Builders of small assembly and test machines need a ready-made straight axis that carries a tool or workpiece to and fro. Today they build each one from loose parts and lose days aligning it. They want an enclosed linear module that bolts down flat, takes their own servo motor and keeps out workshop dust and dropped chips. It must survive running into its end at full speed with the motor still pushing. Greasing must not need dismantling.

The maker is a small precision machine shop. Product tooling may cost 60,000 euros in all. Its grinder has only plain wheels and takes loose pieces.

| Need | Target or limit |
|---|---|
| Usable stroke | 300 mm |
| Payload, lying | 15 kg, centred up to 150 mm ahead of the carriage's middle |
| Speed; acceleration | 500 mm/s; 5 m/s² |
| Thrust to withstand at tool face | 540 N |
| Repeatability, approached from one side | ±0.02 mm |
| Travel before overhaul | 5,000 km |
| Length without motor | at most 570 mm |
| Width over everything; height to tool face | at most 56 mm; 60 mm |
| Mass without motor | at most 2.2 kg |
| Volume; works cost | 1,200 a year; at most 320 euros |

Given interfaces:

- **Motor:** 100 W, 3,000 rpm, 0.32 N m rated, 0.95 N m peak. Pilot 30 mm, four M4 on a 46 mm circle, shaft 8 mm, 25 mm long.
- **Machine bed:** two bolt rows 36 mm apart, with gaps of 75, 100, 100 and 100 mm. M3 from above or M4 from below. Two 4 mm pins, 300 mm apart, in one row.
- **Tool plate:** four M3 on 40 x 36 mm, and two 3 mm dowels 36 mm apart.
- **Sensors:** the user's slotted type, held by M2.5 square nuts (5 x 5 x 1.6 mm), adjustable along the stroke.

# The design

## What the load asks

The overhanging payload governs the guide: 15 × 9.81 × 0.15 = 22 N m of pitch. Accelerating it, with about 0.3 kg of carriage, takes 15.3 × 5 = 77 N. An overrun is the worst blow, since the motor goes on pushing with up to 540 N.

The bolt rows nearly fix the width. A 5.5 mm M3 head on a row 18 mm from the centre reaches 20.75 mm, so the base is 44 wide. Screw, nut and guide must fit between the two rows.

## Turning 0.32 N m into thrust

| Choice | At the brief's limits | Verdict |
|---|---|---|
| Toothed belt, 20 mm pulley | 0.32 / 0.010 = 32 N rated, 77 N needed | needs a gearbox |
| Sliding screw, 12 mm, 10 mm lead | about 2 m/s at the thread at 3,000 rpm | heat, wear and backlash |
| Ball screw, 12 mm, 10 mm lead | 3,000 rpm × 10 mm = 500 mm/s | chosen |
| Motor folded alongside | 44 + 40 = 84 mm wide | over 56 mm |
| Motor in line | 510 mm long without motor | chosen |

A 5 mm lead would need 6,000 rpm. A 20 mm lead would take 0.27 N m for acceleration alone and leave almost nothing for drag. At 10 mm and 90% efficiency, 77 N takes 77 × 0.010 / (2π × 0.9) = 0.14 N m. Drag and the screw's inertia add roughly 0.05 N m; the motor's own rotor comes on top.

The cost aim picks a rolled C7 screw over a ground one. The brief asks for repeatability, not lead accuracy.

The screw spans about 440 mm between a fixed and a floating bearing. With a 10 mm root, its first whirl is at 60 × (15.4/2π) × (0.010/4) × √(E/ρ) / 0.44² ≈ 9,700 rpm, over three times its running speed.

## Carrying the overhang in 44 mm

A bought 12 mm miniature rail could lie under the screw. Floor 4, rail and block 13, nut flange 26.5, and lid and table 13.3 make 56.8 mm, which leaves 3.2 mm for every clearance. Its one short block would also take the whole pitch moment, 22 + 14 = 36 N m at full thrust.

I build the guide into the base and carriage instead, low down on both sides. Hardened rails are pressed into the base walls and raceways into the carriage, with one row of 3 mm balls a side, 22.4 mm apart. The 70 mm carriage body keeps 21 balls a row fully loaded at a pitch of 3.1 mm.

- **Payload at rest:** the end ball takes 22,070 × 31 / 14,830 + 147 / 42 = 50 N vertically, which is 65 N along its 50° contact, before preload.
- **With 540 N at the tool face:** that face is 26.5 mm above the screw, which adds 14.3 N m. The end ball then bears about 104 N before preload.

I estimate some 2,200 MPa of contact stress with preload, against a limit of 4,200 MPa.

Four-point contact takes load in every direction from one row a side. It needs 2 µm of preload at each contact, which separately machined seats cannot hold. Both arches of the base are therefore ground in one set-up after pressing, and those of the carriage likewise. Balls are then picked from gauges 2 µm apart. This needs a dressed profile wheel and a fixture, but the shop's grinder has only plain wheels and takes loose pieces. Base and carriage therefore go out to a profile grinder once their rails and raceways are pressed in. Release waits for a ground trial pair and a price that fits the 320 euros, with the fixture inside the 60,000.

Each circuit holds 52 balls. Plastic caps turn them, and acetal sleeves in the carriage bring them back. A spring wire keeps the row in while the carriage is out of the base.

## Closing the top

Bellows that stretch fivefold close to 80 mm at each end for 320 mm of movement. That takes the length well past 570 mm.

A 24 x 0.1 mm steel strip adds no length. Magnets in the side covers hold it down, and the carriage lifts it over two ramps. Bending to a 25 mm radius gives 193,000 × 0.1 / 50 = 386 MPa, reversed at every pass. Fatigue over 5,000 km, some 17 million strokes, isn't shown yet and must be worked out for hard 301 before release. Felt wipers lay it back.

## Holding the screw in line

Two 8 x 22 x 7 angular contact bearings, back to back at the motor end, take thrust both ways. A retainer clamps their outer rings; a spacer and locknut clamp the inner ones. The free-end bearing slides in its bore as the screw warms.

Screws in clearance holes would let the bearing blocks shift against the guide. Two 3 mm dowels at each end of the base locate each block, in a hole and a slot.

A disc coupling rated 1.5 N m, 3 N m at peak, joins the 6 mm journal to the motor. The 25 mm shaft ends 1 mm short of the journal. The housing is open above for the clamp key, under a separate cover.

## Hitting the end

The carriage meets a polyurethane bumper 10 mm beyond the stroke at either end. Moving parts bring about 2.6 J, and 540 N over 4 mm adds 2.2 J. A 600 N/mm bumper stores ½ × 600 × 4² = 4.8 J in those 4 mm. The wiper has 5 mm before it meets the strip clamp. The peak of 2,400 N acts 27 mm up and tips the block about its foot. Each upper M3 screw then takes 2,400 × 27 × 16 / (2 × (16² + 4²)) = 1,900 N, or about 380 MPa, so these screws must be class 8.8 or better, which the parts list has yet to state.

The stop also pitches the payload forward. The 2.6 J equal 21 kg at 0.5 m/s, which slow at (2,400 − 540) / 21 = 89 m/s². At tool-face height, 15 kg then add 15 × 89 × 0.0265 = 35 N m, and the end ball bears about 160 N before preload, or some 2,500 MPa. A payload centred higher adds more, so its greatest height has to be worked out.

## Making 1,200 a year

The tooling money suits extrusion dies and small moulds, not die-casting or progressive dies.

| Pieces | Material | Process and what it asks |
|---|---|---|
| Base, side covers, coupling housing, housing cover | 6063-T6 | extruded; constant section, stock where milled, end play where only sawn |
| Carriage | 6061-T6 | extruded, then milled |
| End block, bearing block, motor plate | 6061-T6 | milled; the bearing block's seat and pilot cut together |
| Rails, raceways | 100Cr6 | milled, hardened, ground loose; lead-ins for pressing; arches ground outside once pressed in |
| Retainer, spacer, locknut | 11SMnPb30 | turned; seats square to bores |
| Return caps, guides, strip ramps | acetal | moulded; draft, and room for gates |
| Return sleeves | acetal | turned from tube |
| Cap; bumpers | ABS; TPU | moulded |
| Dust strip, oiler plate; strip clamps | 301; 304 | laser cut |
| Sensor flag | C45 | laser cut, bent, hardened |
| Ball wires | 301 | bent in one plane |
| Oiling rings, wipers | felt | die cut |

Screw and nut, bearings, coupling, balls, magnets, dowels, nipple and fasteners are bought.

## Building and greasing it

1. Press dowels and rails into the base, raceways into the carriage, and have the arches ground.
2. Fill the ball circuits, hook on the wires and feed the carriage into the base.
3. Pass the screw through and fasten its nut, then fit the oiling rings and their plate.
4. Fit the bearing block, fixed bearings, retainer and locknut, then the far bumper, floating bearing and end block.
5. Add coupling, housing, motor plate and housing cover.
6. Fit side covers, strip, cap and flag.

One nipple on the carriage's side feeds the nut and both return sleeves through drillings. No cable runs inside. Sensors clamp in the side cover's slot on the flag's side, so their leads stay still.

## Against the brief

| Target | Verdict |
|---|---|
| Stroke 300 mm | met, plus 10 mm at each end |
| 15 kg at 150 mm; 540 N | to be tested; contact estimated at about half its limit |
| 500 mm/s | met at 3,000 rpm |
| 5 m/s² | to be tested; about 0.19 N m plus the motor's rotor |
| ±0.02 mm | to be tested |
| 5,000 km | to be tested; estimate 10,000 km for the guide, none yet for the strip |
| Length 570 mm | met, 510 mm |
| Width 56 mm | met, 50.1 mm over flag and nipple |
| Height 60 mm | met, 53.5 mm |
| Mass 2.2 kg | to be weighed; estimate 1.9 kg |
| Overrun | to be tested |
| Dust | to be tested |
| Greasing | met, by the outside nipple |
| Motor, bed, tool plate, sensors | met, all patterns provided |
| 320 euros; 60,000 euros of tooling | not costed, and the outside grinding has no price yet; the rolled screw, extrusions, small moulds and laser-cut sheet serve them |

Four points stay open and two trade-offs remain. The strip's fatigue life and the payload's greatest height have to be worked out, and the parts list must state the class of the block screws. The guide's capacity depends on profile grinding that the shop cannot do itself, and neither the trial pair nor its price is in. Ball gauging adds a measuring step to every module. A ball screw can be driven backwards, so anyone who stands the axis upright needs a braked motor.

design.py (build123d, millimetres) builds the pieces and their assembly, and ends with product, the parts list, where each made piece names the folder of its shop programs. Its other words: bodies: what moves as one, the first standing still; joins: how the copies of a body hold; joints: a tree, each at 0 in the pose drawn; stops: copies that meet at the end of a range; couples: gears, screws, belts and cables; order: each copy with the way it comes from, and how far; show: about six seconds of the product at work; bends: pressed aside as the other moves; carries: the load of its use; yearly: how many are made in a year; spec: the ratings, loads, sizes and flows of such a product; tools: tool points with their payload; unit: two parts of one bought reducer or screw. Part 1 of 2:

FILE: design.py
"""Enclosed ball screw module: 44 wide, 300 stroke, 10 lead, inline flange for a 100 W servo.

x runs from the free end to the motor face. Sections are lists of (y, z) or (y, z, corner radius),
with z counted from the mounting face.
"""

import math

from build123d import *


# Screws and holes
PITCH = {2: 0.4, 2.5: 0.45, 3: 0.5, 4: 0.7}
CLEARANCE = {2: 2.2, 2.5: 2.9, 3: 3.4}
CAP_HEAD = {2: (3.8, 1.5), 2.5: (4.5, 2), 3: (5.5, 2.5)}  # ISO 4762: head, key
BUTTON_HEAD = {2.5: (4.7, 1.4, 1.5), 3: (5.7, 1.65, 2)}  # ISO 7380: head, height, key
COUNTERSINK_D = 5.6  # ISO 10642 M2.5
COUNTERBORE_D = 6  # for ISO 4762 M3
SMALL_COUNTERBORE, SMALL_THREAD = 4.2, 5  # for ISO 4762 M2
DRILL_ANGLE = 140
REAM_RUNOUT = 1
LEAD_IN = 0.4
HOLE_CHAMFER = 0.25
DRAFT = 1
RAW_PLAY = 0.3  # beside a sawn end or an extruded face
GATE_ROOM = 0.6  # over the vestige of a moulding's gate

# Along the module
END_T, BASE_L, FLANGE_T, HOUSING_L, PLATE_T = 10, 438, 11, 42.5, 8.5
BASE_X, SAWN_L = END_T + BASE_L / 2, BASE_L - 2 * RAW_PLAY
DRIVE_X = END_T + BASE_L
HOUSING_X = DRIVE_X + FLANGE_T
PLATE_X = HOUSING_X + HOUSING_L
LENGTH = PLATE_X + PLATE_T
STROKE, OVERTRAVEL = 300, 10
HALF_TRAVEL = STROKE / 2 + OVERTRAVEL
CARRIAGE_X = 289
AXIS_Z = 27

# Ball guide: one circuit a side, in four-point contact
BALL_D, BALLS, PRELOAD = 3, 52, 0.002  # at each contact; the gauge of the balls is picked to give it
ROW_Y, ROW_Z, RETURN_Y, BALL_WAY = 11.2, 9.5, 4.4, 3.3
TURN_Y, TURN_R = (ROW_Y + RETURN_Y) / 2, (ROW_Y - RETURN_Y) / 2
ARCH_R, CONTACT_ANGLE = 0.52 * BALL_D, 50  # gothic arch; the angle counts from its root
ARCH_SHIFT = ARCH_R - BALL_D / 2 + PRELOAD
ARCH_ACROSS, ARCH_OUT = ARCH_SHIFT * math.sin(math.radians(CONTACT_ANGLE)), ARCH_SHIFT * math.cos(math.radians(CONTACT_ANGLE))
TRACK_GAP, TRACK_R, TRACK_TIGHT, RELIEF_W = 0.8, 0.3, 0.02, 1.5
RAIL_L = BASE_L - 2  # its sawn ends stay clear of both blocks, although it grows in hardening
RAIL_H, RAIL_T, RAIL_RELIEF, RAIL_MOUTH = 6, 3.6, 2.4, (3.8, 2)  # scoops and wire run in the relief; the mouth (across, long) leads the carriage in
RACEWAY_H, RACEWAY_T, RACEWAY_RELIEF, RACEWAY_MOUTH = 5, 2.5, 1.4, (BALL_WAY, 3)  # the mouth eases the balls in and out of load
RAIL_BACK, RACEWAY_BACK = ROW_Y + TRACK_GAP / 2 + RAIL_T, ROW_Y - TRACK_GAP / 2 - RACEWAY_T
RAIL_SEAT, RACEWAY_SEAT = RAIL_H - TRACK_TIGHT, RACEWAY_H - TRACK_TIGHT
SLEEVE_D, SLEEVE_BORE, SLEEVE_NECK, SLEEVE_NECK_L = 4.6, 4.7, 4.3, 4
INSERT_PLAY = 0.1  # of raceways and sleeves, between the return caps
RETURN_T, RETURN_HALF, RETURN_LOW, RETURN_HIGH = 6.5, 11.3, 4.5, 4
SCOOP_X, SCOOP_END, SCOOP_Y, SCOOP_W = 0.6, 5.2, ROW_Y + 2.1, 1  # its tip lies outside the path of the balls
RETURN_SCREWS = [(0, ROW_Z - 2.1), (0, ROW_Z + 2.1)]
RETURN_PEGS, PEG_HOLE, PEG_D, PEG_L = [(-5.8, ROW_Z - 3.4), (5.8, ROW_Z - 3.4)], 1.5, 1.4, 1.5
GUIDE_R, GUIDE_PLAY, TRUNNION_D, TRUNNION_L = 2.3, 0.1, 2.4, 4.8
WIRE_D, WIRE_R, WIRE_GAP, WIRE_JOG = 0.5, 1, 0.25, 20  # the wire keeps the balls in a carriage that is out of the base; in use it runs clear of them
NOTCH_W, NOTCH_X, NOTCH_RAMP = 0.7, RETURN_T - WIRE_D, 1.5
HOOK_L, HOOK_ANGLE, HOOK_Y, HOOK_HOLE_Y, HOOK_HOLE, HOOK_HOLE_DEPTH = 1, 45, 4.6, 4, 1.6, 1.4

# Base
WIDTH, LEDGE_Z = 44, 21
RECESS_LOW, RECESS_HIGH, RECESS = 3.5, 16.5, 1
CHANNEL_HALF, FLOOR_Z, RELIEF_HALF, UNDERCUT = 12.7, 4, 11, 0.5
JAW_HALF, JAW_Z = 12, 13.8  # the channel narrows round the rails
KERB_W, KERB_H = 0.9, 1.5  # backs the foot of each side cover
MOUNT_Y, MOUNT_FIRST, MOUNT_ODD, MOUNT_PITCH, MOUNT_THREAD = 18, 40, 75, 100, 10
MOUNT_HOLES = [(MOUNT_FIRST - BASE_L / 2 + x, side * MOUNT_Y) for side in (-1, 1) for x in [0, *(MOUNT_ODD + k * MOUNT_PITCH for k in range(4))][::-side]]
LOCATING_D, LOCATING_DEPTH, LOCATING_HOLES = 4, 5, [(-150, -MOUNT_Y), (150, -MOUNT_Y)]  # H7
END_SCREWS = [(-17.5, 4), (-17.5, 16), (17.5, 16), (17.5, 4)]
END_GRIP, END_THREAD = 6, 8

# Two ISO 2338 m6 dowels, pressed into each end of the base, set each block and its bearing in line with the guide
END_DOWELS = [(-18, 10), (18, 10)]
DOWEL_D, DOWEL_L, DOWEL_GRIP, DOWEL_DEPTH = 3, 10, 6, 4.5
DOWEL_PRESS, DOWEL_SLIP, DOWEL_SLOT_L = DOWEL_D - 0.02, DOWEL_D + 0.02, 3.6  # the slot for the far dowel takes up the error of their pitch

# Side covers, with a sensor slot for DIN 562 M2.5 square nuts
TOP_Z, TOP_HALF, WALL_OUT, WALL_IN = 43, 15.2, 14.9, 13.7
HEAD_Z, HEAD_IN, LIP_Z, OPENING_HALF = 34.5, 11.6, 40.8, 7.5  # inside
SLOT_Z, SLOT_MOUTH, SLOT_H, SLOT_LIP, SLOT_DEPTH = 38.2, 2.8, 5.4, 0.9, 2.7
MAGNET_Y, MAGNET_W, MAGNET_T, MAGNET_L, MAGNET_GROOVE, MAGNET_DEPTH = 10, 2.8, 1, 436, 3.2, 1.2
SIDE_SCREW_Z = 28

# End block and bearing block
BLOCK_FOOT, END_HALF, HOUSING_H, HOUSING_R, EAR_R = 0.2, 21.5, 47, 1.2, 1.6
TONGUE_L, TONGUE_THREAD = 8, 6.5
TONGUE_HALF = [(12.4, 15, 2), (12.4, 23, 4), (WALL_IN, 25.5, 1), (WALL_IN, 32, 1), (7.3, 38.4, 4), (7.3, TOP_Z, 0.3)]
POCKET_L, POCKET_H, POCKET_DEPTH = 6.5, SLOT_H - 0.2, SLOT_DEPTH - 0.1  # a nut that lies in the pocket is in line with the slot
CLAMP_L, CLAMP_T, CLAMP_PITCH, CLAMP_R = 7, 1, 10, 0.5

# Screw and its bearings
SCREW_D, LEAD, SCREW_BALL_D, SCREW_ROOT = 12, 10, 2.4, 10
FREE_BEARING, FIXED_BEARING = (6, 17, 6), (8, 22, 7)  # 606 and 708: bore, outside, width
FREE_X, FREE_FLOOR, FIXED_X = 5, 2, DRIVE_X - 1
FIXED_END = FIXED_X + 2 * FIXED_BEARING[2]
TONGUE_BORE = FREE_BEARING[1]
CLIP_GROOVE, CLIP_D, CLIP_T = 5, 11, 0.7  # DIN 6799
PILOT_D, PILOT_PLAY, BOSS_L, SPIGOT_L = 34, 0.04, 3, 2
RETAINER_D, RETAINER_T, RETAINER_BORE, RETAINER_RELIEF, RETAINER_PCD, RETAINER_THREAD = 32, 3, 13, 18.5, 27, 6.5
RETAINER_X = HOUSING_X + BOSS_L + 0.3  # its rim stays clear of the block, so that the screws clamp the outer rings
RETAINER_NOSE, RETAINER_NOSE_D = RETAINER_X - FIXED_END, FIXED_BEARING[1] - 0.2
RETAINER_SCREWS = [(RETAINER_PCD / 2, 0), (0, RETAINER_PCD / 2), (-RETAINER_PCD / 2, 0), (0, -RETAINER_PCD / 2)]
SPACER_D, SPACER_BORE, SPACER_L = 12, 8.05, 5.5
LOCKNUT_AF, LOCKNUT_L, LOCKNUT_PITCH = 14, 6, 1
LOCKNUT_X = FIXED_END + SPACER_L
JOURNAL_D, COUPLING_D, COUPLING_L, HUB_L = 6, 26, 26, 10
COUPLING_X = LOCKNUT_X + LOCKNUT_L + 1.5
HUB_SCREW_Y, HUB_SCREW_SEAT, HUB_SCREW_X = 8.3, 3, 3.5

# Coupling housing and motor plate
COVER_T, COVER_PLAY, COVER_SCREW_Z, COVER_RECESS_D, COVER_RECESS = 2, 0.05, 20, 7, 1
HOUSING_HALF = WIDTH / 2 - COVER_T - COVER_PLAY
HOUSING_LOW, HOUSING_TOP = BLOCK_FOOT + RAW_PLAY, HOUSING_H - COVER_T - RAW_PLAY
HOUSING_BORE, HOUSING_MOUTH, HOUSING_LAND_Z = 33.2, 24, 25
TIE_SCREWS, TIE_GRIP, TIE_THREAD = [(-9, 5), (-17, 37), (17, 37), (9, 5)], 2.5, 7
MOTOR_PILOT, MOTOR_PILOT_DEPTH, MOTOR_PCD, MOTOR_SHAFT, PLATE_BORE = 30, 3.5, 46, 8, 28  # 40 mm servo flange
MOTOR_HOLES = [(MOTOR_PCD / 2 * math.cos(a), AXIS_Z + MOTOR_PCD / 2 * math.sin(a)) for a in map(math.radians, (45, 135, 225, 315))]

# Carriage
PAD_Z, PAD_Y, PAD_L, PAD_W, PAD_PITCH, PAD_DOWEL_DEPTH = 53.5, 18, 10, 4.4, 20, 4.5
TABLE_L, TABLE_HALF = 2 * PAD_PITCH + PAD_L, PAD_Y + PAD_W / 2
PAD_THREADS = [(-PAD_PITCH, -PAD_Y), (-PAD_PITCH, PAD_Y), (PAD_PITCH, PAD_Y), (PAD_PITCH, -PAD_Y)]
PAD_DOWELS = [(0, -PAD_Y), (0, PAD_Y)]
CAP_SCREWS = [(-11, -17), (-11, 17), (11, 17), (11, -17)]
TABLE_LOW, TABLE_Z, LAND_IN, LAND_Z = 43.7, 47.7, 13, 51.2
BODY_L, BODY_LOW, BODY_HALF, BODY_Z, NECK_HALF = 70, 4.5, 11, 40.2, 6.8
BULGE, BULGE_H, CHAMBER_D = 2, 6, 16
NUT_D, NUT_L, NUT_PLAY, NUT_FLANGE = 22, 32, 0.04, (22, 26.5, 5)
NUT_STEP_Z, NUT_SEAT_L, NUT_THREAD = 13.5, 33, 6.5
NUT_SCREWS = [(-8.5, -10.5), (-8.5, 10.5), (8.5, 10.5), (8.5, -10.5)]
OILER_T, OILER_BORE = 1.5, 13  # the plate is also the stop at the free end
RING_D, RING_BORE, RING_T, RING_MOUTH, RING_SEAT_L = 18, 11.8, 3, 7, 5.2  # soft felt, squeezed by a tenth along the screw, which it only brushes
NUT_STEP, STOP_X = NUT_FLANGE[2] - OILER_T, BODY_L / 2 + OILER_T
GREASE_X, GREASE_Z, GREASE_D, RISER_TOP, PLUG_THREAD, SIDE_THREAD = 6, 46.2, 1.5, 45.7, 5.2, 5
GALLERY_D, GALLERY_W, FEED_D = 23.6, 3, 2.5  # the ring groove round the nut, and the drilling to the sleeves
NUT_FACE = BODY_L / 2 - NUT_STEP

# Bumpers of 95 Shore A, 600 N/mm or more: full load at full speed and peak torque squeezes one 4, and the wiper has 5 before the clamp
BUMPER_D, BUMPER_BORE, BUMPER_SPIGOT = 22, 13.2, 5
BEAD_H, BEAD_AT, BEAD_GROOVE_D, BEAD_GROOVE_W = 0.45, 2.5, 18.2, 2
BUMPER_L = BASE_L / 2 - TONGUE_L - HALF_TRAVEL - STOP_X

# Dust strip
STRIP_W, STRIP_T, STRIP_L = 24, 0.1, BASE_L - 1
STRIP_HOLE_D = 4  # wide, so that the strip's slack can be set under the clamps
WAVE_FLAT, WAVE_R, WAVE_ANGLE = 40, 25, 28
WAVE_RUN = 2 * WAVE_R * math.sin(math.radians(WAVE_ANGLE))
WAVE_RISE = 2 * WAVE_R * (1 - math.cos(math.radians(WAVE_ANGLE)))
RAMP_L, RAMP_HALF, RAMP_GRIP, RAMP_LOW, RAMP_WING_Z = 5.5, 11, 2, BODY_Z + 0.2, 45
RAMP_SCREWS = [(-3.2, 43.3), (3.2, 43.3)]

# Cap, wipers and flag
CAP_L, CAP_WAIST, CAP_NOSE_W, CAP_CREASE = 90, 58, 35, 55
CAP_LOW, CAP_Z, CAP_NOSE_Z, CAP_WALL, CAP_CORNER, CAP_EDGE = 43.8, 53, 50.5, 1.4, 3, 1
WINDOW_PLAY = 0.25
WIPER_L, WIPER_T, WIPER_OUT, WIPER_SQUEEZE, RIB_T = 6, 2, 1.5, 0.4, 1.1
FLAG_T, FLAG_R, FLAG_L, FLAG_TOP, FLAG_W, FLAG_STEP_Z, FLAG_OFFSET, FLAG_LOW = 0.8, 1.2, 18, 49, 9, 41.8, 4.1, 32
FLAG_SCREWS = [(-3.5, 46.3), (3.5, 46.3)]

FROM_X = (Align.MIN, Align.CENTER, Align.MIN)
ON_Z = (Align.CENTER, Align.CENTER, Align.MIN)
UNDER_Z = (Align.CENTER, Align.CENTER, Align.MAX)


def both(half):
    """A whole section from its +y half."""
    return [*half, *((-p[0], *p[1:]) for p in reversed(half))]


def about_axis(points):
    return [(y, AXIS_Z + z) for y, z in points]


def seat(mouth, back, height, stock):
    """A track's seat in a wall at y = mouth, from its lower lip to its upper one; both lips have a lead-in."""
    way, half = math.copysign(1, back - mouth), height / 2
    lip = [(mouth, half + LEAD_IN), (mouth + way * (LEAD_IN + stock), half - stock), (back - way * stock, half - stock)]
    return [*((y, ROW_Z - z) for y, z in lip), *((y, ROW_Z + z) for y, z in reversed(lip))]


def base_section(stock=0.0):
    """The extrusion has stock on its feet and in the rail seats."""
    side = WIDTH / 2
    return both([
        (RELIEF_HALF, UNDERCUT), (RELIEF_HALF + UNDERCUT + stock, -stock), (side, -stock),
        (side, RECESS_LOW, 0.5), (side - RECESS, RECESS_LOW + RECESS, 0.5), (side - RECESS, RECESS_HIGH - RECESS, 0.5), (side, RECESS_HIGH, 0.5),
        (side, LEDGE_Z, 0.5), (CHANNEL_HALF + KERB_W, LEDGE_Z), (CHANNEL_HALF + KERB_W, LEDGE_Z + KERB_H, 0.4), (CHANNEL_HALF, LEDGE_Z + KERB_H, 0.4),
        (CHANNEL_HALF, JAW_Z + CHANNEL_HALF - JAW_HALF, 0.5), (JAW_HALF, JAW_Z, 0.5), *reversed(seat(JAW_HALF, RAIL_BACK, RAIL_SEAT, stock)),
        (JAW_HALF, FLOOR_Z, 0.8)])


def carriage_section(stock=0.0):
    """The extrusion has stock on the pads and in the raceway seats."""
    low, high = AXIS_Z - BULGE_H / 2, AXIS_Z + BULGE_H / 2
    return both([
        (BODY_HALF, BODY_LOW, 0.5), *seat(BODY_HALF, RACEWAY_BACK, RACEWAY_SEAT, stock),
        (BODY_HALF, low - 2 * BULGE, 1), (BODY_HALF + BULGE, low, 1), (BODY_HALF + BULGE, high, 1), (BODY_HALF, high + 2 * BULGE, 1),
        (BODY_HALF, BODY_Z, 0.5), (NECK_HALF, BODY_Z, 0.5), (NECK_HALF, TABLE_LOW, 0.5), (TABLE_HALF, TABLE_LOW, 0.4),
        (TABLE_HALF, PAD_Z + stock), (TABLE_HALF - PAD_W, PAD_Z + stock), (TABLE_HALF - PAD_W, LAND_Z), (LAND_IN, LAND_Z, 0.4), (LAND_IN, TABLE_Z, 0.5)])


SIDE_COVER_SECTION = [
    (WALL_IN, LEDGE_Z, 0.2), (WALL_OUT, LEDGE_Z, 0.4), (WALL_OUT, HEAD_Z - (TOP_HALF - WALL_OUT)), (TOP_HALF, HEAD_Z),
    (TOP_HALF, SLOT_Z - SLOT_MOUTH / 2, 0.3), (TOP_HALF - SLOT_LIP, SLOT_Z - SLOT_MOUTH / 2, 0.3),
    (TOP_HALF - SLOT_LIP, SLOT_Z - SLOT_H / 2, 0.3), (TOP_HALF - SLOT_DEPTH, SLOT_Z - SLOT_H / 2, 0.3),
    (TOP_HALF - SLOT_DEPTH, SLOT_Z + SLOT_H / 2, 0.3), (TOP_HALF - SLOT_LIP, SLOT_Z + SLOT_H / 2, 0.3),
    (TOP_HALF - SLOT_LIP, SLOT_Z + SLOT_MOUTH / 2, 0.3), (TOP_HALF, SLOT_Z + SLOT_MOUTH / 2, 0.3), (TOP_HALF, TOP_Z, 0.8),
    (MAGNET_Y + MAGNET_GROOVE / 2, TOP_Z), (MAGNET_Y + MAGNET_GROOVE / 2, TOP_Z - MAGNET_DEPTH),
    (MAGNET_Y - MAGNET_GROOVE / 2, TOP_Z - MAGNET_DEPTH), (MAGNET_Y - MAGNET_GROOVE / 2, TOP_Z),
    (OPENING_HALF, TOP_Z, 0.4), (OPENING_HALF, LIP_Z, 0.4), (HEAD_IN, LIP_Z, 0.5), (HEAD_IN, HEAD_Z, 0.5), (WALL_IN, HEAD_Z - (WALL_IN - HEAD_IN), 0.5)]
END_SECTION = both([(END_HALF, BLOCK_FOOT, 0.5), (END_HALF, LEDGE_Z, 0.5), (TOP_HALF, LEDGE_Z, EAR_R), (TOP_HALF, TOP_Z, 0.8)])
TONGUE_SECTION = both(TONGUE_HALF)
FLANGE_SECTION = both([(WIDTH / 2, BLOCK_FOOT, 0.5), (WIDTH / 2, HOUSING_H, HOUSING_R)])
COVER_SECTION = both([(WIDTH / 2 - COVER_T, HOUSING_H - COVER_T, 0.4), (WIDTH / 2 - COVER_T, HOUSING_LOW, 0.5), (WIDTH / 2, HOUSING_LOW, 0.5), (WIDTH / 2, HOUSING_H, HOUSING_R)])
NUT_FLANGE_OUTLINE = both([(NUT_FLANGE[0] / 2, -NUT_FLANGE[1] / 2, 2), (NUT_FLANGE[0] / 2, NUT_FLANGE[1] / 2, 2)])
RETURN_SECTION = both([(RETURN_HALF, -RETURN_LOW, 0.8), (RETURN_HALF, RETURN_HIGH, 0.8)])
NOTCH_OUTLINE = [(SCOOP_END, RETURN_HALF), (NOTCH_X, RETURN_HALF - NOTCH_RAMP), (NOTCH_X, HOOK_HOLE_Y), (RETURN_T, HOOK_HOLE_Y), (RETURN_T, RETURN_HALF)]
CLAMP_X = BASE_L / 2 - TONGUE_L / 2
STRIP_HOLES = [(x, y) for x in (-CLAMP_X, CLAMP_X) for y in (-CLAMP_PITCH / 2, CLAMP_PITCH / 2)]


def outline(points, plane=Plane.XY):
    """A polygon with rounded corners."""
    with BuildSketch(plane) as sketch:
        Polygon(*(p[:2] for p in points), align=None)
        for u, v, radius in (p for p in points if len(p) == 3):
            fillet(sketch.vertices().sort_by_distance((u, v, 0))[0], radius)
    return sketch.sketch


def along_x(points, start, end, mode=Mode.ADD):
    extrude(outline(points, Plane.YZ.offset(start)), amount=end - start, dir=(1, 0, 0), mode=mode)


def on_x(x, out, points):
    """Places on a face across x that looks along out (1 or -1); points are (y, z)."""
    return [Plane((x, y, z), x_dir=(0, out, 0), z_dir=(out, 0, 0)).location for y, z in points]


def on_y(y, out, points):
    return [Plane((x, y, z), x_dir=(-out, 0, 0), z_dir=(0, out, 0)).location for x, z in points]


def on_z(z, out, points):
    return [Plane((x, y, z), x_dir=(1, 0, 0), z_dir=(0, 0, out)).location for x, y in points]


def on_axis(x, out=1):
    return on_x(x, out, [(0, AXIS_Z)])[0]


def drill_point(d):
    return d / 2 / math.tan(math.radians(DRILL_ANGLE / 2))


def tap_drill(size):
    return round(size - PITCH[size], 2)


def tap_drill_depth(size, depth):
    return depth + 3 * PITCH[size]


def ream_drill(d):
    return round(d - 0.2, 1)


def bored(places, d, depth, lead_in=0.0):
    with Locations(*places):
        Cylinder(d / 2, depth, align=UNDER_Z, mode=Mode.SUBTRACT)
        if lead_in:
            Cone(d / 2, d / 2 + lead_in, lead_in, align=UNDER_Z, mode=Mode.SUBTRACT)


def drilled(places, d, depth):
    bored(places, d, depth)
    with Locations(*(place * Pos(0, 0, -depth) for place in places)):
        Cone(0, d / 2, drill_point(d), align=UNDER_Z, mode=Mode.SUBTRACT)


def tapped(places, size, depth):
    drilled(places, tap_drill(size), tap_drill_depth(size, depth))
    bored(places, size, depth)


def reamed(places, d, depth, lead_in=LEAD_IN / 2):
    drilled(places, ream_drill(d), depth + REAM_RUNOUT)
    bored(places, d, depth, lead_in)


def spigot(place, d, length):
    with Locations(place):
        Cylinder(d / 2, length - LEAD_IN, align=ON_Z)
    with Locations(place * Pos(0, 0, length)):
        Cone(d / 2, d / 2 - LEAD_IN, LEAD_IN, align=UNDER_Z)


def tongue(way):
    """The nose of a block inside the side covers; it takes their screws, those of the strip clamp, and the bumper."""
    middle = way * TONGUE_L / 2
    along_x(TONGUE_SECTION, middle - TONGUE_L / 2, middle + TONGUE_L / 2)
    clamp_screws = on_z(TOP_Z, 1, [(middle, -CLAMP_PITCH / 2), (middle, CLAMP_PITCH / 2)])
    bored(clamp_screws, tap_drill(3), TOP_Z - AXIS_Z)
    bored(clamp_screws, 3, TONGUE_THREAD)
    bored(on_y(WALL_IN, 1, [(middle, SIDE_SCREW_Z)]), 3, 2 * WALL_IN)
    bored([on_axis(way * (TONGUE_L - BEAD_AT), way)], BEAD_GROOVE_D, BEAD_GROOVE_W)


def dowel_seats(way):
    """Blind in a block's joint face: a reamed hole on the near side, and a slot on the far side."""
    near, far = on_x(0, way, END_DOWELS)
    reamed([near], DOWEL_SLIP, DOWEL_DEPTH, LEAD_IN)
    drilled([far], ream_drill(DOWEL_SLIP), DOWEL_DEPTH + REAM_RUNOUT)
    extrude(dowel_slot(Plane(far)), amount=-DOWEL_DEPTH, mode=Mode.SUBTRACT)
    extrude(dowel_slot(Plane(far), LEAD_IN), amount=-LEAD_IN, taper=45, mode=Mode.SUBTRACT)


def dowel_slot(plane, wider=0.0):
    with BuildSketch(plane) as slot:
        SlotOverall(DOWEL_SLOT_L + 2 * wider, DOWEL_SLIP + 2 * wider)
    return slot.sketch


# Frame


def make_base():
    with BuildPart() as base:
        along_x(base_section(), -BASE_L / 2, BASE_L / 2)
        bored(on_z(LEDGE_Z, 1, MOUNT_HOLES), tap_drill(4), LEDGE_Z, HOLE_CHAMFER)
        bored(on_z(0, -1, MOUNT_HOLES), 4, MOUNT_THREAD)
        reamed(on_z(0, -1, LOCATING_HOLES), LOCATING_D, LOCATING_DEPTH)
        for out in (-1, 1):
            tapped(on_x(out * BASE_L / 2, out, END_SCREWS), 3, END_THREAD)
            dowels = on_x(out * BASE_L / 2, out, END_DOWELS)
            drilled(dowels, DOWEL_PRESS, DOWEL_GRIP)
            bored(dowels, DOWEL_PRESS, DOWEL_GRIP, LEAD_IN)
    return base.part


def make_track(length, height, thickness, relief, mouth):
    """A hardened bar with its chamfered back on z = 0 and the gothic arch on top."""
    ball_z, (mouth_d, mouth_l) = thickness + TRACK_GAP / 2, mouth
    with BuildPart() as track:
        along_x(both([(height / 2 - LEAD_IN, 0), (height / 2, LEAD_IN), (height / 2, thickness, TRACK_R)]), -length / 2, length / 2)
        with BuildSketch(Plane.YZ):
            with Locations((-ARCH_ACROSS, ball_z + ARCH_OUT)):
                Circle(ARCH_R)
            with Locations((ARCH_ACROSS, ball_z + ARCH_OUT)):
                Circle(ARCH_R, mode=Mode.INTERSECT)
            with Locations((0, thickness)):
                SlotOverall(2 * relief, RELIEF_W, rotation=90)
        extrude(amount=length / 2, both=True, mode=Mode.SUBTRACT)
        with Locations(*(on_x(out * length / 2, out, [(0, ball_z)])[0] for out in (-1, 1))):
            Cone(BALL_D / 2 - 0.01, mouth_d / 2, mouth_l, align=UNDER_Z, mode=Mode.SUBTRACT)
    return track.part


def make_rail():
    return make_track(RAIL_L, RAIL_H, RAIL_T, RAIL_RELIEF, RAIL_MOUTH)


def make_side_cover():
    with BuildPart() as cover:
        along_x(SIDE_COVER_SECTION, -SAWN_L / 2, SAWN_L / 2)
        bored(on_y(WALL_OUT, 1, [(-CLAMP_X, SIDE_SCREW_Z), (CLAMP_X, SIDE_SCREW_Z)]), CLEARANCE[3], WALL_OUT - WALL_IN)
    return cover.part


def make_end_block():
    """x = 0 is the face that meets the base."""
    with BuildPart() as block:
        along_x(END_SECTION, -END_T, 0)
        tongue(1)
        dowel_seats(1)
        bored([on_axis(TONGUE_L)], TONGUE_BORE, TONGUE_L + END_T - FREE_FLOOR, LEAD_IN)
        with BuildSketch(*(on_y(out * TOP_HALF, out, [(0, SLOT_Z)])[0] for out in (-1, 1))):  # pockets that let nuts into the sensor slots
            RectangleRounded(2 * POCKET_L, POCKET_H, EAR_R)
        extrude(amount=-POCKET_DEPTH, mode=Mode.SUBTRACT)
        with Locations(*on_x(-END_T, -1, END_SCREWS)):
            CounterBoreHole(CLEARANCE[3] / 2, COUNTERBORE_D / 2, END_T - END_GRIP, END_T)
    return block.part


def make_bearing_block():
    """x = 0 is the face that meets the base."""
    boss_x = FLANGE_T + BOSS_L
    with BuildPart() as block:
        along_x(FLANGE_SECTION, 0, FLANGE_T)
        tongue(-1)
        dowel_seats(-1)
        spigot(on_axis(FLANGE_T), PILOT_D - PILOT_PLAY, BOSS_L)
        bored([on_axis(-TONGUE_L, -1)], TONGUE_BORE, TONGUE_L, LEAD_IN)
        bored([on_axis(boss_x)], FIXED_BEARING[1], DRIVE_X + boss_x - FIXED_X, LEAD_IN)
        bored(on_x(FLANGE_T, 1, END_SCREWS), CLEARANCE[3], FLANGE_T)
        bored(on_x(FLANGE_T, 1, END_SCREWS), COUNTERBORE_D, FLANGE_T - END_GRIP)
        tapped(on_x(FLANGE_T, 1, TIE_SCREWS), 3, TIE_THREAD)
        tapped(on_x(boss_x, 1, about_axis(RETAINER_SCREWS)), 2.5, RETAINER_THREAD)
    return block.part


def housing_section():
    """An open channel, so that a key reaches the coupling from above. The cover touches it only low down, where its legs can spring."""
    eased = HOUSING_HALF - RAW_PLAY
    with BuildSketch(Plane.YZ) as section:
        Polygon(*both([(HOUSING_HALF, HOUSING_LOW), (HOUSING_HALF, HOUSING_LAND_Z), (eased, HOUSING_LAND_Z + 2), (eased, HOUSING_TOP)]), align=None)
        with Locations((0, AXIS_Z)):
            Circle(HOUSING_BORE / 2, mode=Mode.SUBTRACT)
            Rectangle(HOUSING_MOUTH, HOUSING_TOP, align=(Align.CENTER, Align.MIN), mode=Mode.SUBTRACT)
        fillet(section.vertices(), 0.8)
    return section.sketch


def make_coupling_housing():
    with BuildPart() as housing:
        extrude(housing_section(), amount=HOUSING_L, dir=(1, 0, 0))
        bored([on_axis(0, -1), on_axis(HOUSING_L)], PILOT_D, HOUSING_L / 2, LEAD_IN)
        bored(on_x(0, -1, TIE_SCREWS), CLEARANCE[3], HOUSING_L)
        bored(on_y(HOUSING_HALF, 1, [(HOUSING_L / 2, COVER_SCREW_Z)]), 2.5, 2 * HOUSING_HALF)
    return housing.part


def make_housing_cover():
    with BuildPart() as cover:
        along_x(COVER_SECTION, RAW_PLAY, HOUSING_L - RAW_PLAY)
        for out in (-1, 1):
            with Locations(*on_y(out * WIDTH / 2, out, [(HOUSING_L / 2, COVER_SCREW_Z)])):
                CounterBoreHole(CLEARANCE[2.5] / 2, COVER_RECESS_D / 2, COVER_RECESS, COVER_T)
    return cover.part


def make_motor_plate():
    with BuildPart() as plate:
        along_x(FLANGE_SECTION, 0, PLATE_T)
        spigot(on_axis(0, -1), PILOT_D - PILOT_PLAY, SPIGOT_L)
        bored([on_axis(PLATE_T)], PLATE_BORE, PLATE_T + SPIGOT_L)
        bored([on_axis(PLATE_T)], MOTOR_PILOT, MOTOR_PILOT_DEPTH, LEAD_IN)
        bored(on_x(PLATE_T, 1, MOTOR_HOLES), 4, PLATE_T)
        with Locations(*on_x(PLATE_T, 1, TIE_SCREWS)):
            CounterBoreHole(CLEARANCE[3] / 2, COUNTERBORE_D / 2, PLATE_T - TIE_GRIP, PLATE_T)
    return plate.part


def make_retainer():
    """z = 0 faces the bearing block; the nose below it bears on the outer rings."""
    with BuildPart() as retainer:
        Cylinder(RETAINER_D / 2, RETAINER_T, align=ON_Z)
        Cylinder(RETAINER_NOSE_D / 2, RETAINER_NOSE, align=UNDER_Z)
        ends = retainer.edges().filter_by(GeomType.CIRCLE).sort_by(Axis.Z)
        chamfer([ends[0], ends[-1]], LEAD_IN)
        bored(on_z(-RETAINER_NOSE, -1, [(0, 0)]), RETAINER_RELIEF, RETAINER_NOSE)
        Hole(RETAINER_BORE / 2)
        with Locations(*RETAINER_SCREWS):
            Hole(CLEARANCE[2.5] / 2)
    return retainer.part


def make_spacer():
    with BuildPart() as spacer:
        Cylinder(SPACER_D / 2, SPACER_L, align=ON_Z)
        chamfer(spacer.edges().filter_by(GeomType.CIRCLE), LEAD_IN)
        Hole(SPACER_BORE / 2)
    return spacer.part


def make_locknut():
    r = LOCKNUT_AF / 2
    with BuildPart() as nut:
        with BuildSketch():
            RegularPolygon(r, 6, major_radius=False)
        extrude(amount=LOCKNUT_L)
        bevel = 2 * math.tan(math.radians(30))
        revolve(outline([(0, 0), (r, 0), (r + 2, bevel), (r + 2, LOCKNUT_L - bevel), (r, LOCKNUT_L), (0, LOCKNUT_L)], Plane.XZ), Axis.Z, mode=Mode.INTERSECT)
        Hole(FIXED_BEARING[0] / 2)
        bored(on_y(r, 1, [(0, LOCKNUT_L / 2)]), 3, r)
    return nut.part


def bumper_profile():
    """(radius, z): the spigot lies below z = 0, and its bead snaps into the groove of the tongue."""
    slope, seat, bore = math.tan(math.radians(DRAFT)), TONGUE_BORE / 2, BUMPER_BORE / 2
    return [(bore, -BUMPER_SPIGOT), (seat - LEAD_IN, -BUMPER_SPIGOT), (seat + BEAD_H, -BEAD_AT - 2 * BEAD_H), (seat + BEAD_H, -BEAD_AT - BEAD_H), (seat, -BEAD_AT), (seat, 0),
            (BUMPER_D / 2, 0), (BUMPER_D / 2 - BUMPER_L * slope, BUMPER_L, 0.8), (bore + (BUMPER_L + BUMPER_SPIGOT) * slope, BUMPER_L)]


def make_bumper():
    with BuildPart() as bumper:
        revolve(outline(bumper_profile(), Plane.XZ), Axis.Z)
    return bumper.part


def make_dust_strip():
    """Flat when free; drawn with the wave that the carriage lifts in it."""
    at, z, top = CARRIAGE_X - BASE_X, STRIP_T / 2, STRIP_T / 2 + WAVE_RISE
    with BuildPart() as strip:
        with BuildLine(Plane.XZ):
            way = Line((-STRIP_L / 2, z), (at - WAVE_FLAT / 2 - WAVE_RUN, z))
            for turn in (1, -1):
                way = JernArc(way @ 1, way % 1, WAVE_R, turn * WAVE_ANGLE)
            way = Line(way @ 1, (at + WAVE_FLAT / 2, top))
            for turn in (-1, 1):
                way = JernArc(way @ 1, way % 1, WAVE_R, turn * WAVE_ANGLE)
            Line(way @ 1, (STRIP_L / 2, z))
        with BuildSketch(Plane.YZ.offset(-STRIP_L / 2)):
            Rectangle(STRIP_W, STRIP_T, align=(Align.CENTER, Align.MIN))
        sweep()
        with Locations(*STRIP_HOLES):
            Hole(STRIP_HOLE_D / 2)
    return strip.part


def make_strip_clamp():
    with BuildPart() as clamp:
        with BuildSketch():
            RectangleRounded(CLAMP_L, STRIP_W, CLAMP_R)
            with GridLocations(0, CLAMP_PITCH, 1, 2):
                Circle(CLEARANCE[3] / 2, mode=Mode.SUBTRACT)
        extrude(amount=CLAMP_T)
    return clamp.part


# Carriage


def make_carriage():
    end = BODY_L / 2
    with BuildPart() as carriage:
        along_x(carriage_section(), -end, end)
        with Locations((-end, 0, BODY_Z), (TABLE_L / 2, 0, BODY_Z)):  # the table is shorter than the body
            Box(end - TABLE_L / 2, WIDTH, PAD_Z, align=FROM_X, mode=Mode.SUBTRACT)
        with Locations((-PAD_PITCH / 2, 0, LAND_Z), (PAD_PITCH / 2, 0, LAND_Z)):  # gaps between the pads
            Box(PAD_PITCH - PAD_L, WIDTH, PAD_Z, align=ON_Z, mode=Mode.SUBTRACT)
        with Locations((NUT_FACE, 0, NUT_STEP_Z)):  # step for the nut's flange
            Box(NUT_STEP, WIDTH, PAD_Z, align=FROM_X, mode=Mode.SUBTRACT)
        bored([on_axis(end)], CHAMBER_D, BODY_L)
        bored([on_axis(NUT_FACE)], NUT_D, NUT_SEAT_L, LEAD_IN)
        bored([on_axis(-end, -1)], RING_D, RING_SEAT_L, LEAD_IN)
        bored(on_x(end, 1, [(-RETURN_Y, ROW_Z), (RETURN_Y, ROW_Z)]), SLEEVE_BORE, BODY_L)
        for out, face in ((-1, -end), (1, NUT_FACE)):
            tapped(on_x(face, out, about_axis(NUT_SCREWS)), 2.5, NUT_THREAD)
            tapped(on_x(out * end, out, RETURN_SCREWS), 2, SMALL_THREAD)
            drilled(on_x(out * end, out, RETURN_PEGS), PEG_HOLE, PEG_L + LEAD_IN)
            tapped(on_x(out * TABLE_L / 2, out, RAMP_SCREWS), 2, SMALL_THREAD)
        bored(on_z(PAD_Z, 1, PAD_THREADS), 3, PAD_Z - TABLE_LOW, HOLE_CHAMFER)
        reamed(on_z(PAD_Z, 1, PAD_DOWELS), DOWEL_D, PAD_DOWEL_DEPTH)
        bored(on_z(LAND_Z, 1, CAP_SCREWS), 2.5, LAND_Z - TABLE_LOW)
        tapped(on_y(-TABLE_HALF, -1, FLAG_SCREWS), 2.5, SIDE_THREAD)
        # Grease way: nipple, cross drilling, riser, gallery round the nut's close-fitting body; from there the nut's port, and the feed to both sleeves
        nipple, plug = on_y(TABLE_HALF, 1, [(GREASE_X, GREASE_Z)]), on_z(BODY_LOW, -1, [(GREASE_X, 0)])
        tapped(nipple, 3, SIDE_THREAD)
        drilled(nipple, GREASE_D, TABLE_HALF)
        drilled(plug, tap_drill(4), RISER_TOP - BODY_LOW)
        bored(plug, 4, PLUG_THREAD)
        bored([on_axis(GREASE_X + GALLERY_W / 2)], GALLERY_D, GALLERY_W)
        bored(on_y(RACEWAY_BACK, 1, [(GREASE_X, ROW_Z)]), FEED_D, RACEWAY_BACK + RETURN_Y)
    return carriage.part


def make_raceway():
    return make_track(BODY_L - INSERT_PLAY, RACEWAY_H, RACEWAY_T, RACEWAY_RELIEF, RACEWAY_MOUTH)


def make_return_sleeve():
    """Shut in by the return caps; however it is turned, one of the four ports in its neck lies open to the grease feed."""
    with BuildPart() as sleeve:
        with BuildSketch(Plane.YZ):
            Circle(SLEEVE_D / 2)
            Circle(BALL_WAY / 2, mode=Mode.SUBTRACT)
        extrude(amount=(BODY_L - INSERT_PLAY) / 2, both=True)
        with BuildSketch(Plane.YZ.offset(GREASE_X)):
            Circle(SLEEVE_D)
            Circle(SLEEVE_NECK / 2, mode=Mode.SUBTRACT)
        extrude(amount=SLEEVE_NECK_L / 2, both=True, mode=Mode.SUBTRACT)
        bored([*on_y(SLEEVE_D / 2, 1, [(GREASE_X, 0)]), *on_z(SLEEVE_D / 2, 1, [(GREASE_X, 0)])], GREASE_D, SLEEVE_D)
    return sleeve.part


def turn_room():
    """The room for one turn of balls and its inner guide, about z."""
    with BuildPart() as room:
        with BuildSketch(Plane.XZ):
            Rectangle(TURN_R, BALL_WAY, align=(Align.MIN, Align.CENTER))
            Rectangle(TRUNNION_D / 2, TRUNNION_L + 2 * GATE_ROOM, align=(Align.MIN, Align.CENTER))
            with Locations((TURN_R, 0)):
                Circle(BALL_WAY / 2)
        revolve(axis=Axis.Z)
    return room.part


def return_body():
    """The return cap's outside; two pegs line its scoops up with the reliefs of the rails."""
    with BuildPart() as body:
        extrude(outline(RETURN_SECTION, Plane.YZ), amount=RETURN_T, taper=DRAFT)
        with Locations((SCOOP_X, 0, -SCOOP_W / 2)):
            Box(SCOOP_END - SCOOP_X, 2 * SCOOP_Y, SCOOP_W, align=FROM_X)
        for place in on_x(0, -1, [(y, z - ROW_Z) for y, z in RETURN_PEGS]):
            spigot(place, PEG_D, PEG_L)
        with BuildSketch():  # notches for the legs of the wires; a ramp leads each hook on to its hole
            Polygon(*NOTCH_OUTLINE, align=None)
            mirror(about=Plane.XZ)
        extrude(amount=NOTCH_W / 2, both=True, mode=Mode.SUBTRACT)
        bored(on_x(RETURN_T, 1, [(-HOOK_HOLE_Y, 0), (HOOK_HOLE_Y, 0)]), HOOK_HOLE, HOOK_HOLE_DEPTH)
    return body.part


def make_return_cap():
    """x = 0 lies on the carriage, z = 0 in the plane of the balls. The outer wall of each turn runs out along its scoop, tangent to the row."""
    body, room = return_body(), turn_room()
    with BuildPart() as cap:
        add(body)
        with Locations((0, -TURN_Y, 0), (0, TURN_Y, 0)):
            add(room, rotation=(0, 0, 180), mode=Mode.SUBTRACT)
        bored(on_x(RETURN_T, 1, [(y, z - ROW_Z) for y, z in RETURN_SCREWS]), CLEARANCE[2], RETURN_T)
    return cap.part


def wire_corners():
    """(x, y) from hook to hook: along a notch in the return cap, over the back of its scoop, and beside the balls."""
    end, hook = BODY_L / 2, math.radians(HOOK_ANGLE)
    leg, over, beside = end + NOTCH_X + WIRE_D / 2, SCOOP_Y + WIRE_D / 2, ROW_Y + BALL_D / 2 + WIRE_GAP + WIRE_D / 2
    jog = (over - beside) / math.tan(math.radians(WIRE_JOG))
    return both([(leg - HOOK_L * math.sin(hook), HOOK_Y - HOOK_L * math.cos(hook)), (leg, HOOK_Y), (leg, over), (end, over), (end - jog, beside)])


def make_ball_wire():
    with BuildPart() as wire:
        with BuildLine() as path:
            FilletPolyline(*wire_corners(), radius=WIRE_R)
        with BuildSketch(Plane(path.wire() @ 0, z_dir=path.wire() % 0)):
            Circle(WIRE_D / 2)
        sweep()
    return wire.part


def make_return_guide():
    """The inner wall of a turn: half a pulley on two trunnions. Its flanks locate it; both trunnions end clear of the cap, so it fits either way up."""
    with BuildPart() as guide:
        with BuildSketch(Plane.YZ):
            Rectangle(GUIDE_R, BALL_WAY - 2 * GUIDE_PLAY, align=(Align.MAX, Align.CENTER))
            Rectangle(TRUNNION_D / 2, TRUNNION_L, align=(Align.MAX, Align.CENTER))
            with Locations((-TURN_R, 0)):
                Circle(BALL_WAY / 2, mode=Mode.SUBTRACT)
        revolve(axis=Axis.Z, revolution_arc=180)
    return guide.part


def make_oiling_ring():
    with BuildPart() as ring:
        with BuildSketch():
            Circle(RING_D / 2)
            Circle(RING_BORE / 2, mode=Mode.SUBTRACT)
            Rectangle(RING_MOUTH, RING_D, align=(Align.CENTER, Align.MAX), mode=Mode.SUBTRACT)
        extrude(amount=RING_T)
    return ring.part


def make_oiler_plate():
    with BuildPart() as plate:
        extrude(outline(NUT_FLANGE_OUTLINE), amount=OILER_T)
        Hole(OILER_BORE / 2)
        with Locations(*NUT_SCREWS):
            Hole(CLEARANCE[2.5] / 2)
    return plate.part


def make_strip_ramp():
    """x = 0 lies on the table's end; the top is the underside of the strip's wave."""
    crown = TOP_Z + WAVE_RISE
    section = both([(NECK_HALF, RAMP_LOW, 0.5), (NECK_HALF, RAMP_WING_Z, 0.5), (RAMP_HALF, RAMP_WING_Z, 0.5), (RAMP_HALF, crown)])
    with BuildPart() as ramp:
        extrude(outline(section, Plane.YZ), amount=RAMP_L, taper=DRAFT)
        with Locations((WAVE_FLAT / 2 - TABLE_L / 2, 0, crown + STRIP_T / 2 - WAVE_R)):
            Cylinder(WAVE_R - STRIP_T / 2, WIDTH, rotation=(90, 0, 0), mode=Mode.INTERSECT)
        bored(on_x(RAMP_L, 1, RAMP_SCREWS), CLEARANCE[2], RAMP_L)
        bored(on_x(RAMP_L, 1, RAMP_SCREWS), SMALL_COUNTERBORE, RAMP_L - RAMP_GRIP)
    return ramp.part


def cap_body(wall=0.0, roof=0.0):
    """The cap's outside, or with wall and roof the room in it."""
    nose, waist = CAP_L / 2 - wall, WIDTH / 2 - wall
    tip = CAP_NOSE_W / 2 - wall * 0.75
    plan = both([(CAP_WAIST / 2, -waist, 10), (nose, -tip, CAP_CORNER - wall), (nose, tip, CAP_CORNER - wall), (CAP_WAIST / 2, waist, 10)])
    side = both([(CAP_L / 2 + 1, 0), (CAP_L / 2 + 1, CAP_NOSE_Z - roof), (CAP_CREASE / 2, CAP_Z - roof)])
    with BuildPart() as body:
        extrude(outline(plan, Plane.XY.offset(CAP_LOW)), amount=CAP_Z - CAP_LOW + 1, taper=DRAFT)
        extrude(outline(side, Plane.XZ), amount=WIDTH, both=True, mode=Mode.INTERSECT)
        rim = body.edges().filter_by(lambda e: e.bounding_box().min.Z > CAP_LOW + 1)
        fillet(rim.filter_by(lambda e: abs(e.center().Y) > 1 or abs(e.center().X) > CAP_WAIST / 2), wall / 4 if wall else CAP_EDGE)
    return body.part


def cap_room():
    """All that is hollow in the cap: its inside, the pad windows, and the notches for flag, nipple and wipers."""
    seat = TOP_Z + STRIP_T + WIPER_T - WIPER_SQUEEZE
    inside = cap_body(CAP_WALL, CAP_Z - LAND_Z)
    with BuildPart() as room:
        add(inside)
        with BuildSketch(Plane.XY.offset(CAP_Z)):  # a rib bears on the inner edge of each wiper
            with GridLocations(CAP_L + 2 * (WIPER_OUT - WIPER_L) + RIB_T, 0, 2, 1):
                Rectangle(RIB_T + 0.2, STRIP_W)
        extrude(amount=seat - CAP_Z, taper=DRAFT, mode=Mode.SUBTRACT)
        with BuildSketch(Plane.XY.offset(CAP_LOW)):
            Rectangle(FLAG_L + 0.8, WIDTH + 2)
        extrude(amount=FLAG_TOP + 0.3 - CAP_LOW, taper=DRAFT)
        with BuildSketch(Plane.XY.offset(CAP_LOW)):
            Rectangle(CAP_L + 2, STRIP_W + 0.4)
        extrude(amount=seat - CAP_LOW)
        with BuildSketch(Plane.XY.offset(CAP_Z)):
            with GridLocations(PAD_PITCH, 2 * PAD_Y, 3, 2):
                Rectangle(PAD_L + 2 * WINDOW_PLAY, PAD_W + 2 * WINDOW_PLAY)
        extrude(amount=LAND_Z - CAP_Z - CAP_WALL / 2)
    return room.part


def make_cap():
    outside, room = cap_body(), cap_room()
    with BuildPart() as cap:
        add(outside)
        add(room, mode=Mode.SUBTRACT)
        with Locations(*on_z(CAP_Z, 1, CAP_SCREWS)):
            CounterSinkHole(CLEARANCE[2.5] / 2, COUNTERSINK_D / 2, CAP_Z - LAND_Z, 90)
    return cap.part


def make_wiper():
    with BuildPart() as wiper:
        Box(WIPER_L, STRIP_W, WIPER_T, align=ON_Z)
    return wiper.part


def make_sensor_flag():
    """y = 0 lies on the table's side; the blade is stepped out past the sensor slot."""
    t, r, step = FLAG_T, FLAG_R, FLAG_STEP_Z
    side = [(0, FLAG_TOP), (-t, FLAG_TOP), (-t, step, r), (-t - FLAG_OFFSET, step, r + t), (-t - FLAG_OFFSET, FLAG_LOW),
            (-FLAG_OFFSET, FLAG_LOW), (-FLAG_OFFSET, step - t, r), (0, step - t, r + t)]
    with BuildPart() as flag:
        along_x(side, -FLAG_L / 2, FLAG_L / 2)
        extrude(outline(flag_outline(FLAG_LOW), Plane.XZ), amount=WIDTH, both=True, mode=Mode.INTERSECT)
        bored(on_y(0, 1, FLAG_SCREWS), CLEARANCE[2.5], t)
    return flag.part


def flag_outline(low):
    return both([(FLAG_W / 2, low, 0.5), (FLAG_W / 2, TABLE_LOW, 0.5), (FLAG_L / 2, TABLE_LOW, 0.5), (FLAG_L / 2, FLAG_TOP, 0.5)])


# Bought parts


def make_ball_screw():
    """Along z, which counts from the module's free end. There the groove runs out over a step below its root, so that the nut winds on."""
    free, fixed, shoulder = FREE_BEARING[0], FIXED_BEARING[0], FREE_X + FREE_BEARING[2]
    start, turns = shoulder + 4, 43
    steps = [(free, FREE_FLOOR + 1), (CLIP_GROOVE, FREE_X - CLIP_T - 0.05), (free, FREE_X), (free + 3, shoulder), (SCREW_D, start),
             (fixed, FIXED_X), (JOURNAL_D, COUPLING_X - 1), (0, COUPLING_X + HUB_L)]
    radius = (SCREW_ROOT + SCREW_BALL_D) / 2
    with BuildPart() as groove:
        with BuildLine():
            turn = Helix(LEAD, LEAD, radius)
        with BuildSketch(Plane(turn @ 0, z_dir=turn % 0)):
            Circle(SCREW_BALL_D / 2)
        sweep(is_frenet=True)
    with BuildPart() as screw:
        for (d, z), (_, end) in zip(steps, steps[1:]):
            with Locations((0, 0, z)):
                Cylinder(d / 2, end - z, align=ON_Z)
        ends = screw.edges().filter_by(GeomType.CIRCLE).sort_by(Axis.Z)
        chamfer([ends[0], ends[-1]], LEAD_IN)
        with Locations(*((0, 0, start + 3 + (k - 1) * LEAD) for k in range(turns))):
            add(groove.part, rotation=(0, 0, 90), mode=Mode.SUBTRACT)
    return screw.part

def make_ball_nut():
    """z = 0 is the flange's seat; balls, returns and wipers are inside the unit, and the grease port opens between the wipers."""
    with BuildPart() as nut:
        Cylinder((NUT_D - NUT_PLAY) / 2, NUT_L, align=UNDER_Z)
        chamfer(nut.edges().sort_by(Axis.Z)[0], LEAD_IN)
        extrude(outline(NUT_FLANGE_OUTLINE), amount=NUT_FLANGE[2])
        Hole(SCREW_D / 2 + 0.1)
        with Locations(*NUT_SCREWS):
            Hole(CLEARANCE[2.5] / 2)
        bored(on_y(-NUT_D / 2, -1, [(0, GREASE_X - NUT_FACE)]), GREASE_D, NUT_D / 2)
    return nut.part


def make_bearing_ring(size, outer):
    """The outer ring carries the balls and shields."""
    bore, outside, width = size
    parting = bore + (outside - bore) / 3
    with BuildPart() as ring:
        Cylinder((outside if outer else parting - 0.1) / 2, width, align=ON_Z)
        Hole((parting if outer else bore) / 2)
        chamfer(ring.edges().filter_by(GeomType.CIRCLE).group_by(SortBy.RADIUS)[-1 if outer else 0], 0.3)
        if outer:
            bored([*on_z(0, -1, [(0, 0)]), *on_z(width, 1, [(0, 0)])], outside - (outside - bore) / 4, 0.3)
    return ring.part


def make_coupling():
    """Two slit clamp hubs and a middle ring, joined by two disc packs; along x."""
    with BuildPart() as coupling:
        for start, length, d, bore in ((0, HUB_L, COUPLING_D, JOURNAL_D), (HUB_L, COUPLING_L - 2 * HUB_L, COUPLING_D - 3, MOTOR_SHAFT + 0.5),
                                       (HUB_L + 1.5, COUPLING_L - 2 * HUB_L - 3, COUPLING_D, MOTOR_SHAFT + 0.5), (COUPLING_L - HUB_L, HUB_L, COUPLING_D, MOTOR_SHAFT)):
            with BuildSketch(Plane.YZ.offset(start)):
                Circle(d / 2)
                Circle(bore / 2, mode=Mode.SUBTRACT)
            extrude(amount=length)
        for x, inward in ((HUB_SCREW_X, 1), (COUPLING_L - HUB_SCREW_X, -1)):
            with Locations((x, COUPLING_D / 2, 0)):
                Box(2 * HUB_SCREW_X, COUPLING_D, 1, mode=Mode.SUBTRACT)
            with Locations((x + inward * HUB_SCREW_X, COUPLING_D / 2, 0)):
                Box(0.6, COUPLING_D, COUPLING_D + 1, mode=Mode.SUBTRACT)
            bored(on_z(COUPLING_D / 2, 1, [(x, HUB_SCREW_Y)]), 3, COUPLING_D)
            bored(on_z(COUPLING_D / 2, 1, [(x, HUB_SCREW_Y)]), CLEARANCE[3], COUPLING_D / 2)
            bored(on_z(COUPLING_D / 2, 1, [(x, HUB_SCREW_Y)]), COUNTERBORE_D, COUPLING_D / 2 - HUB_SCREW_SEAT)
    return coupling.part


def make_magnet_strip():
    with BuildPart() as magnet:
        Box(MAGNET_L, MAGNET_W, MAGNET_T, align=ON_Z)
    return magnet.part


def make_nipple():
    with BuildPart() as nipple:
        with BuildSketch():
            RegularPolygon(2.25, 6, major_radius=False)
        extrude(amount=2)
        revolve(outline([(0, -4), (1.5, -4), (1.5, 2), (1.1, 2.6), (1.6, 3.4), (1.6, 4), (1, 4.8), (0, 4.8)], Plane.XZ), Axis.Z)
        Hole(0.5)
    return nipple.part


def make_ball():
    with BuildPart() as ball:
        Sphere(BALL_D / 2)
    return ball.part


def make_dowel():
    with BuildPart() as dowel:
        Cylinder(DOWEL_D / 2, DOWEL_L, align=ON_Z)
        chamfer(dowel.edges().filter_by(GeomType.CIRCLE), DOWEL_D / 10)
    return dowel.part


def make_clip():
    with BuildPart() as clip:
        with BuildSketch():
            Circle(CLIP_D / 2)
            Circle(CLIP_GROOVE / 2, mode=Mode.SUBTRACT)
            Rectangle(CLIP_D, 4.1, align=(Align.MIN, Align.CENTER), mode=Mode.SUBTRACT)
        extrude(amount=CLIP_T)
    return clip.part


def make_screw(size, length, head, key):
    """head: (radius, z) from the shank to the top."""
    r, tip, top = size / 2, size / 8, head[-1][1]
    with BuildPart() as screw:
        revolve(outline([(0, -length), (r - tip, -length), (r, tip - length), *head, (0, top)], Plane.XZ), Axis.Z)
        with BuildSketch(Plane.XY.offset(top)):
            RegularPolygon(key / 2, 6, major_radius=False)
        extrude(amount=-0.55 * key, mode=Mode.SUBTRACT)
    return screw.part


def make_cap_screw(size, length):
    head, key = CAP_HEAD[size]
    return make_screw(size, length, [(size / 2, 0), (head / 2, 0), (head / 2, size, size / 10)], key)


def make_button_screw(size, length):
    head, height, key = BUTTON_HEAD[size]
    return make_screw(size, length, [(size / 2, 0), (head / 2, 0), (head / 2, 0.15 * height), (0.4 * head, 0.75 * height, 0.4 * head), (0.21 * head, height)], key)


def make_countersunk_screw(size, length):
    return make_screw(size, length, [(size / 2, (size - COUNTERSINK_D) / 2), (COUNTERSINK_D / 2, 0)], 1.5)


def make_set_screw(size, length):
    return make_screw(size, length, [(size / 2, 0)], size / 2)


def ball_circuit():
    """(stretch, x, y) of the balls of the +y circuit, evenly spaced from the middle of the loaded row."""
    half = BODY_L + math.pi * TURN_R
    balls = []
    for k in range(BALLS):
        lap, s = divmod((BODY_L / 2 + k * 2 * half / BALLS) % (2 * half), half)
        way, angle = -1 if lap else 1, (s - BODY_L) / TURN_R
        if s <= BODY_L:
            balls.append(("return" if lap else "loaded", way * (s - BODY_L / 2), TURN_Y + way * TURN_R))
        else:
            balls.append(("turn", way * (BODY_L / 2 + TURN_R * math.sin(angle)), TURN_Y + way * TURN_R * math.cos(angle)))
    return sorted(balls)


BALL_PLACES = [(stretch, x, side * y) for side in (-1, 1) for stretch, x, y in ball_circuit()]

if __name__ == "__main__":
    middle, slide = Pos(BASE_X, 0, 0), Pos(CARRIAGE_X, 0, 0)
    ways = [Rot(0, 0, 180), Rot(0, 0, 0)]  # the -x or -y copy first
    rail, raceway, side_cover, magnet, bumper, clamp = make_rail(), make_raceway(), make_side_cover(), make_magnet_strip(), make_bumper(), make_strip_clamp()
    sleeve, return_cap, guide, ring, ramp, wiper = make_return_sleeve(), make_return_cap(), make_return_guide(), make_oiling_ring(), make_strip_ramp(), make_wiper()
    ball, wire, dowel, hub_screw = make_ball(), make_ball_wire(), make_dowel(), make_cap_screw(3, 10)
    fixed_inner, fixed_outer = make_bearing_ring(FIXED_BEARING, False), make_bearing_ring(FIXED_BEARING, True)
    block_screw, tie_screw, retainer_screw = make_cap_screw(3, 12), make_cap_screw(3, 50), make_cap_screw(2.5, 8)
    nut_screw, oiler_screw, return_screw, ramp_screw = make_cap_screw(2.5, 10), make_cap_screw(2.5, 6), make_cap_screw(2, 10), make_cap_screw(2, 6)
    side_screw, strip_screw, small_button, flush_screw = make_button_screw(3, 5), make_button_screw(3, 6), make_button_screw(2.5, 5), make_countersunk_screw(2.5, 6)
    fixed_places = [on_axis(FIXED_X), on_axis(FIXED_X + FIXED_BEARING[2])]

    assembly = Compound(children=[
        middle * make_base(),  # Base-1
        *[middle * way * Location((0, RAIL_BACK, ROW_Z), (90, 0, 0)) * rail for way in ways],  # Rail
        *[middle * way * side_cover for way in ways],  # Side cover
        *[middle * way * Pos(0, MAGNET_Y, TOP_Z - MAGNET_DEPTH) * magnet for way in ways],  # Magnet strip
        *[middle * way * place * dowel for way in ways for place in on_x(BASE_L / 2 - DOWEL_GRIP, 1, END_DOWELS)],  # Dowel
        Pos(END_T, 0, 0) * make_end_block(),  # End block-1
        Pos(DRIVE_X, 0, 0) * make_bearing_block(),  # Bearing block-1
        *[middle * way * place * block_screw for way in ways for place in on_x(BASE_L / 2 + END_GRIP, 1, END_SCREWS)],  # Block screw
        *[middle * way * on_axis(BASE_L / 2 - TONGUE_L, -1) * bumper for way in ways],  # Bumper
        *[middle * way * place * side_screw for way in ways for place in on_y(WALL_OUT, 1, [(-CLAMP_X, SIDE_SCREW_Z), (CLAMP_X, SIDE_SCREW_Z)])],  # Side screw
        Pos(BASE_X, 0, TOP_Z) * make_dust_strip(),  # Dust strip-1
        *[middle * way * Pos(CLAMP_X, 0, TOP_Z + STRIP_T) * clamp for way in ways],  # Strip clamp
        *[middle * place * strip_screw for place in on_z(TOP_Z + STRIP_T + CLAMP_T, 1, STRIP_HOLES)],  # Strip screw
        Pos(HOUSING_X, 0, 0) * make_coupling_housing(),  # Coupling housing-1
        Pos(HOUSING_X, 0, 0) * make_housing_cover(),  # Housing cover-1
        *[Pos(HOUSING_X + HOUSING_L / 2, 0, 0) * way * on_y(WIDTH / 2 - COVER_RECESS, 1, [(0, COVER_SCREW_Z)])[0] * small_button for way in ways],  # Cover screw
        Pos(PLATE_X, 0, 0) * make_motor_plate(),  # Motor plate-1
        *[place * tie_screw for place in on_x(PLATE_X + TIE_GRIP, 1, TIE_SCREWS)],  # Tie screw
        on_axis(0) * make_ball_screw(),  # Ball screw-1
        *[place * fixed_inner for place in fixed_places],  # Fixed bearing inner ring
        *[place * fixed_outer for place in fixed_places],  # Fixed bearing outer ring
        on_axis(RETAINER_X) * make_retainer(),  # Retainer-1
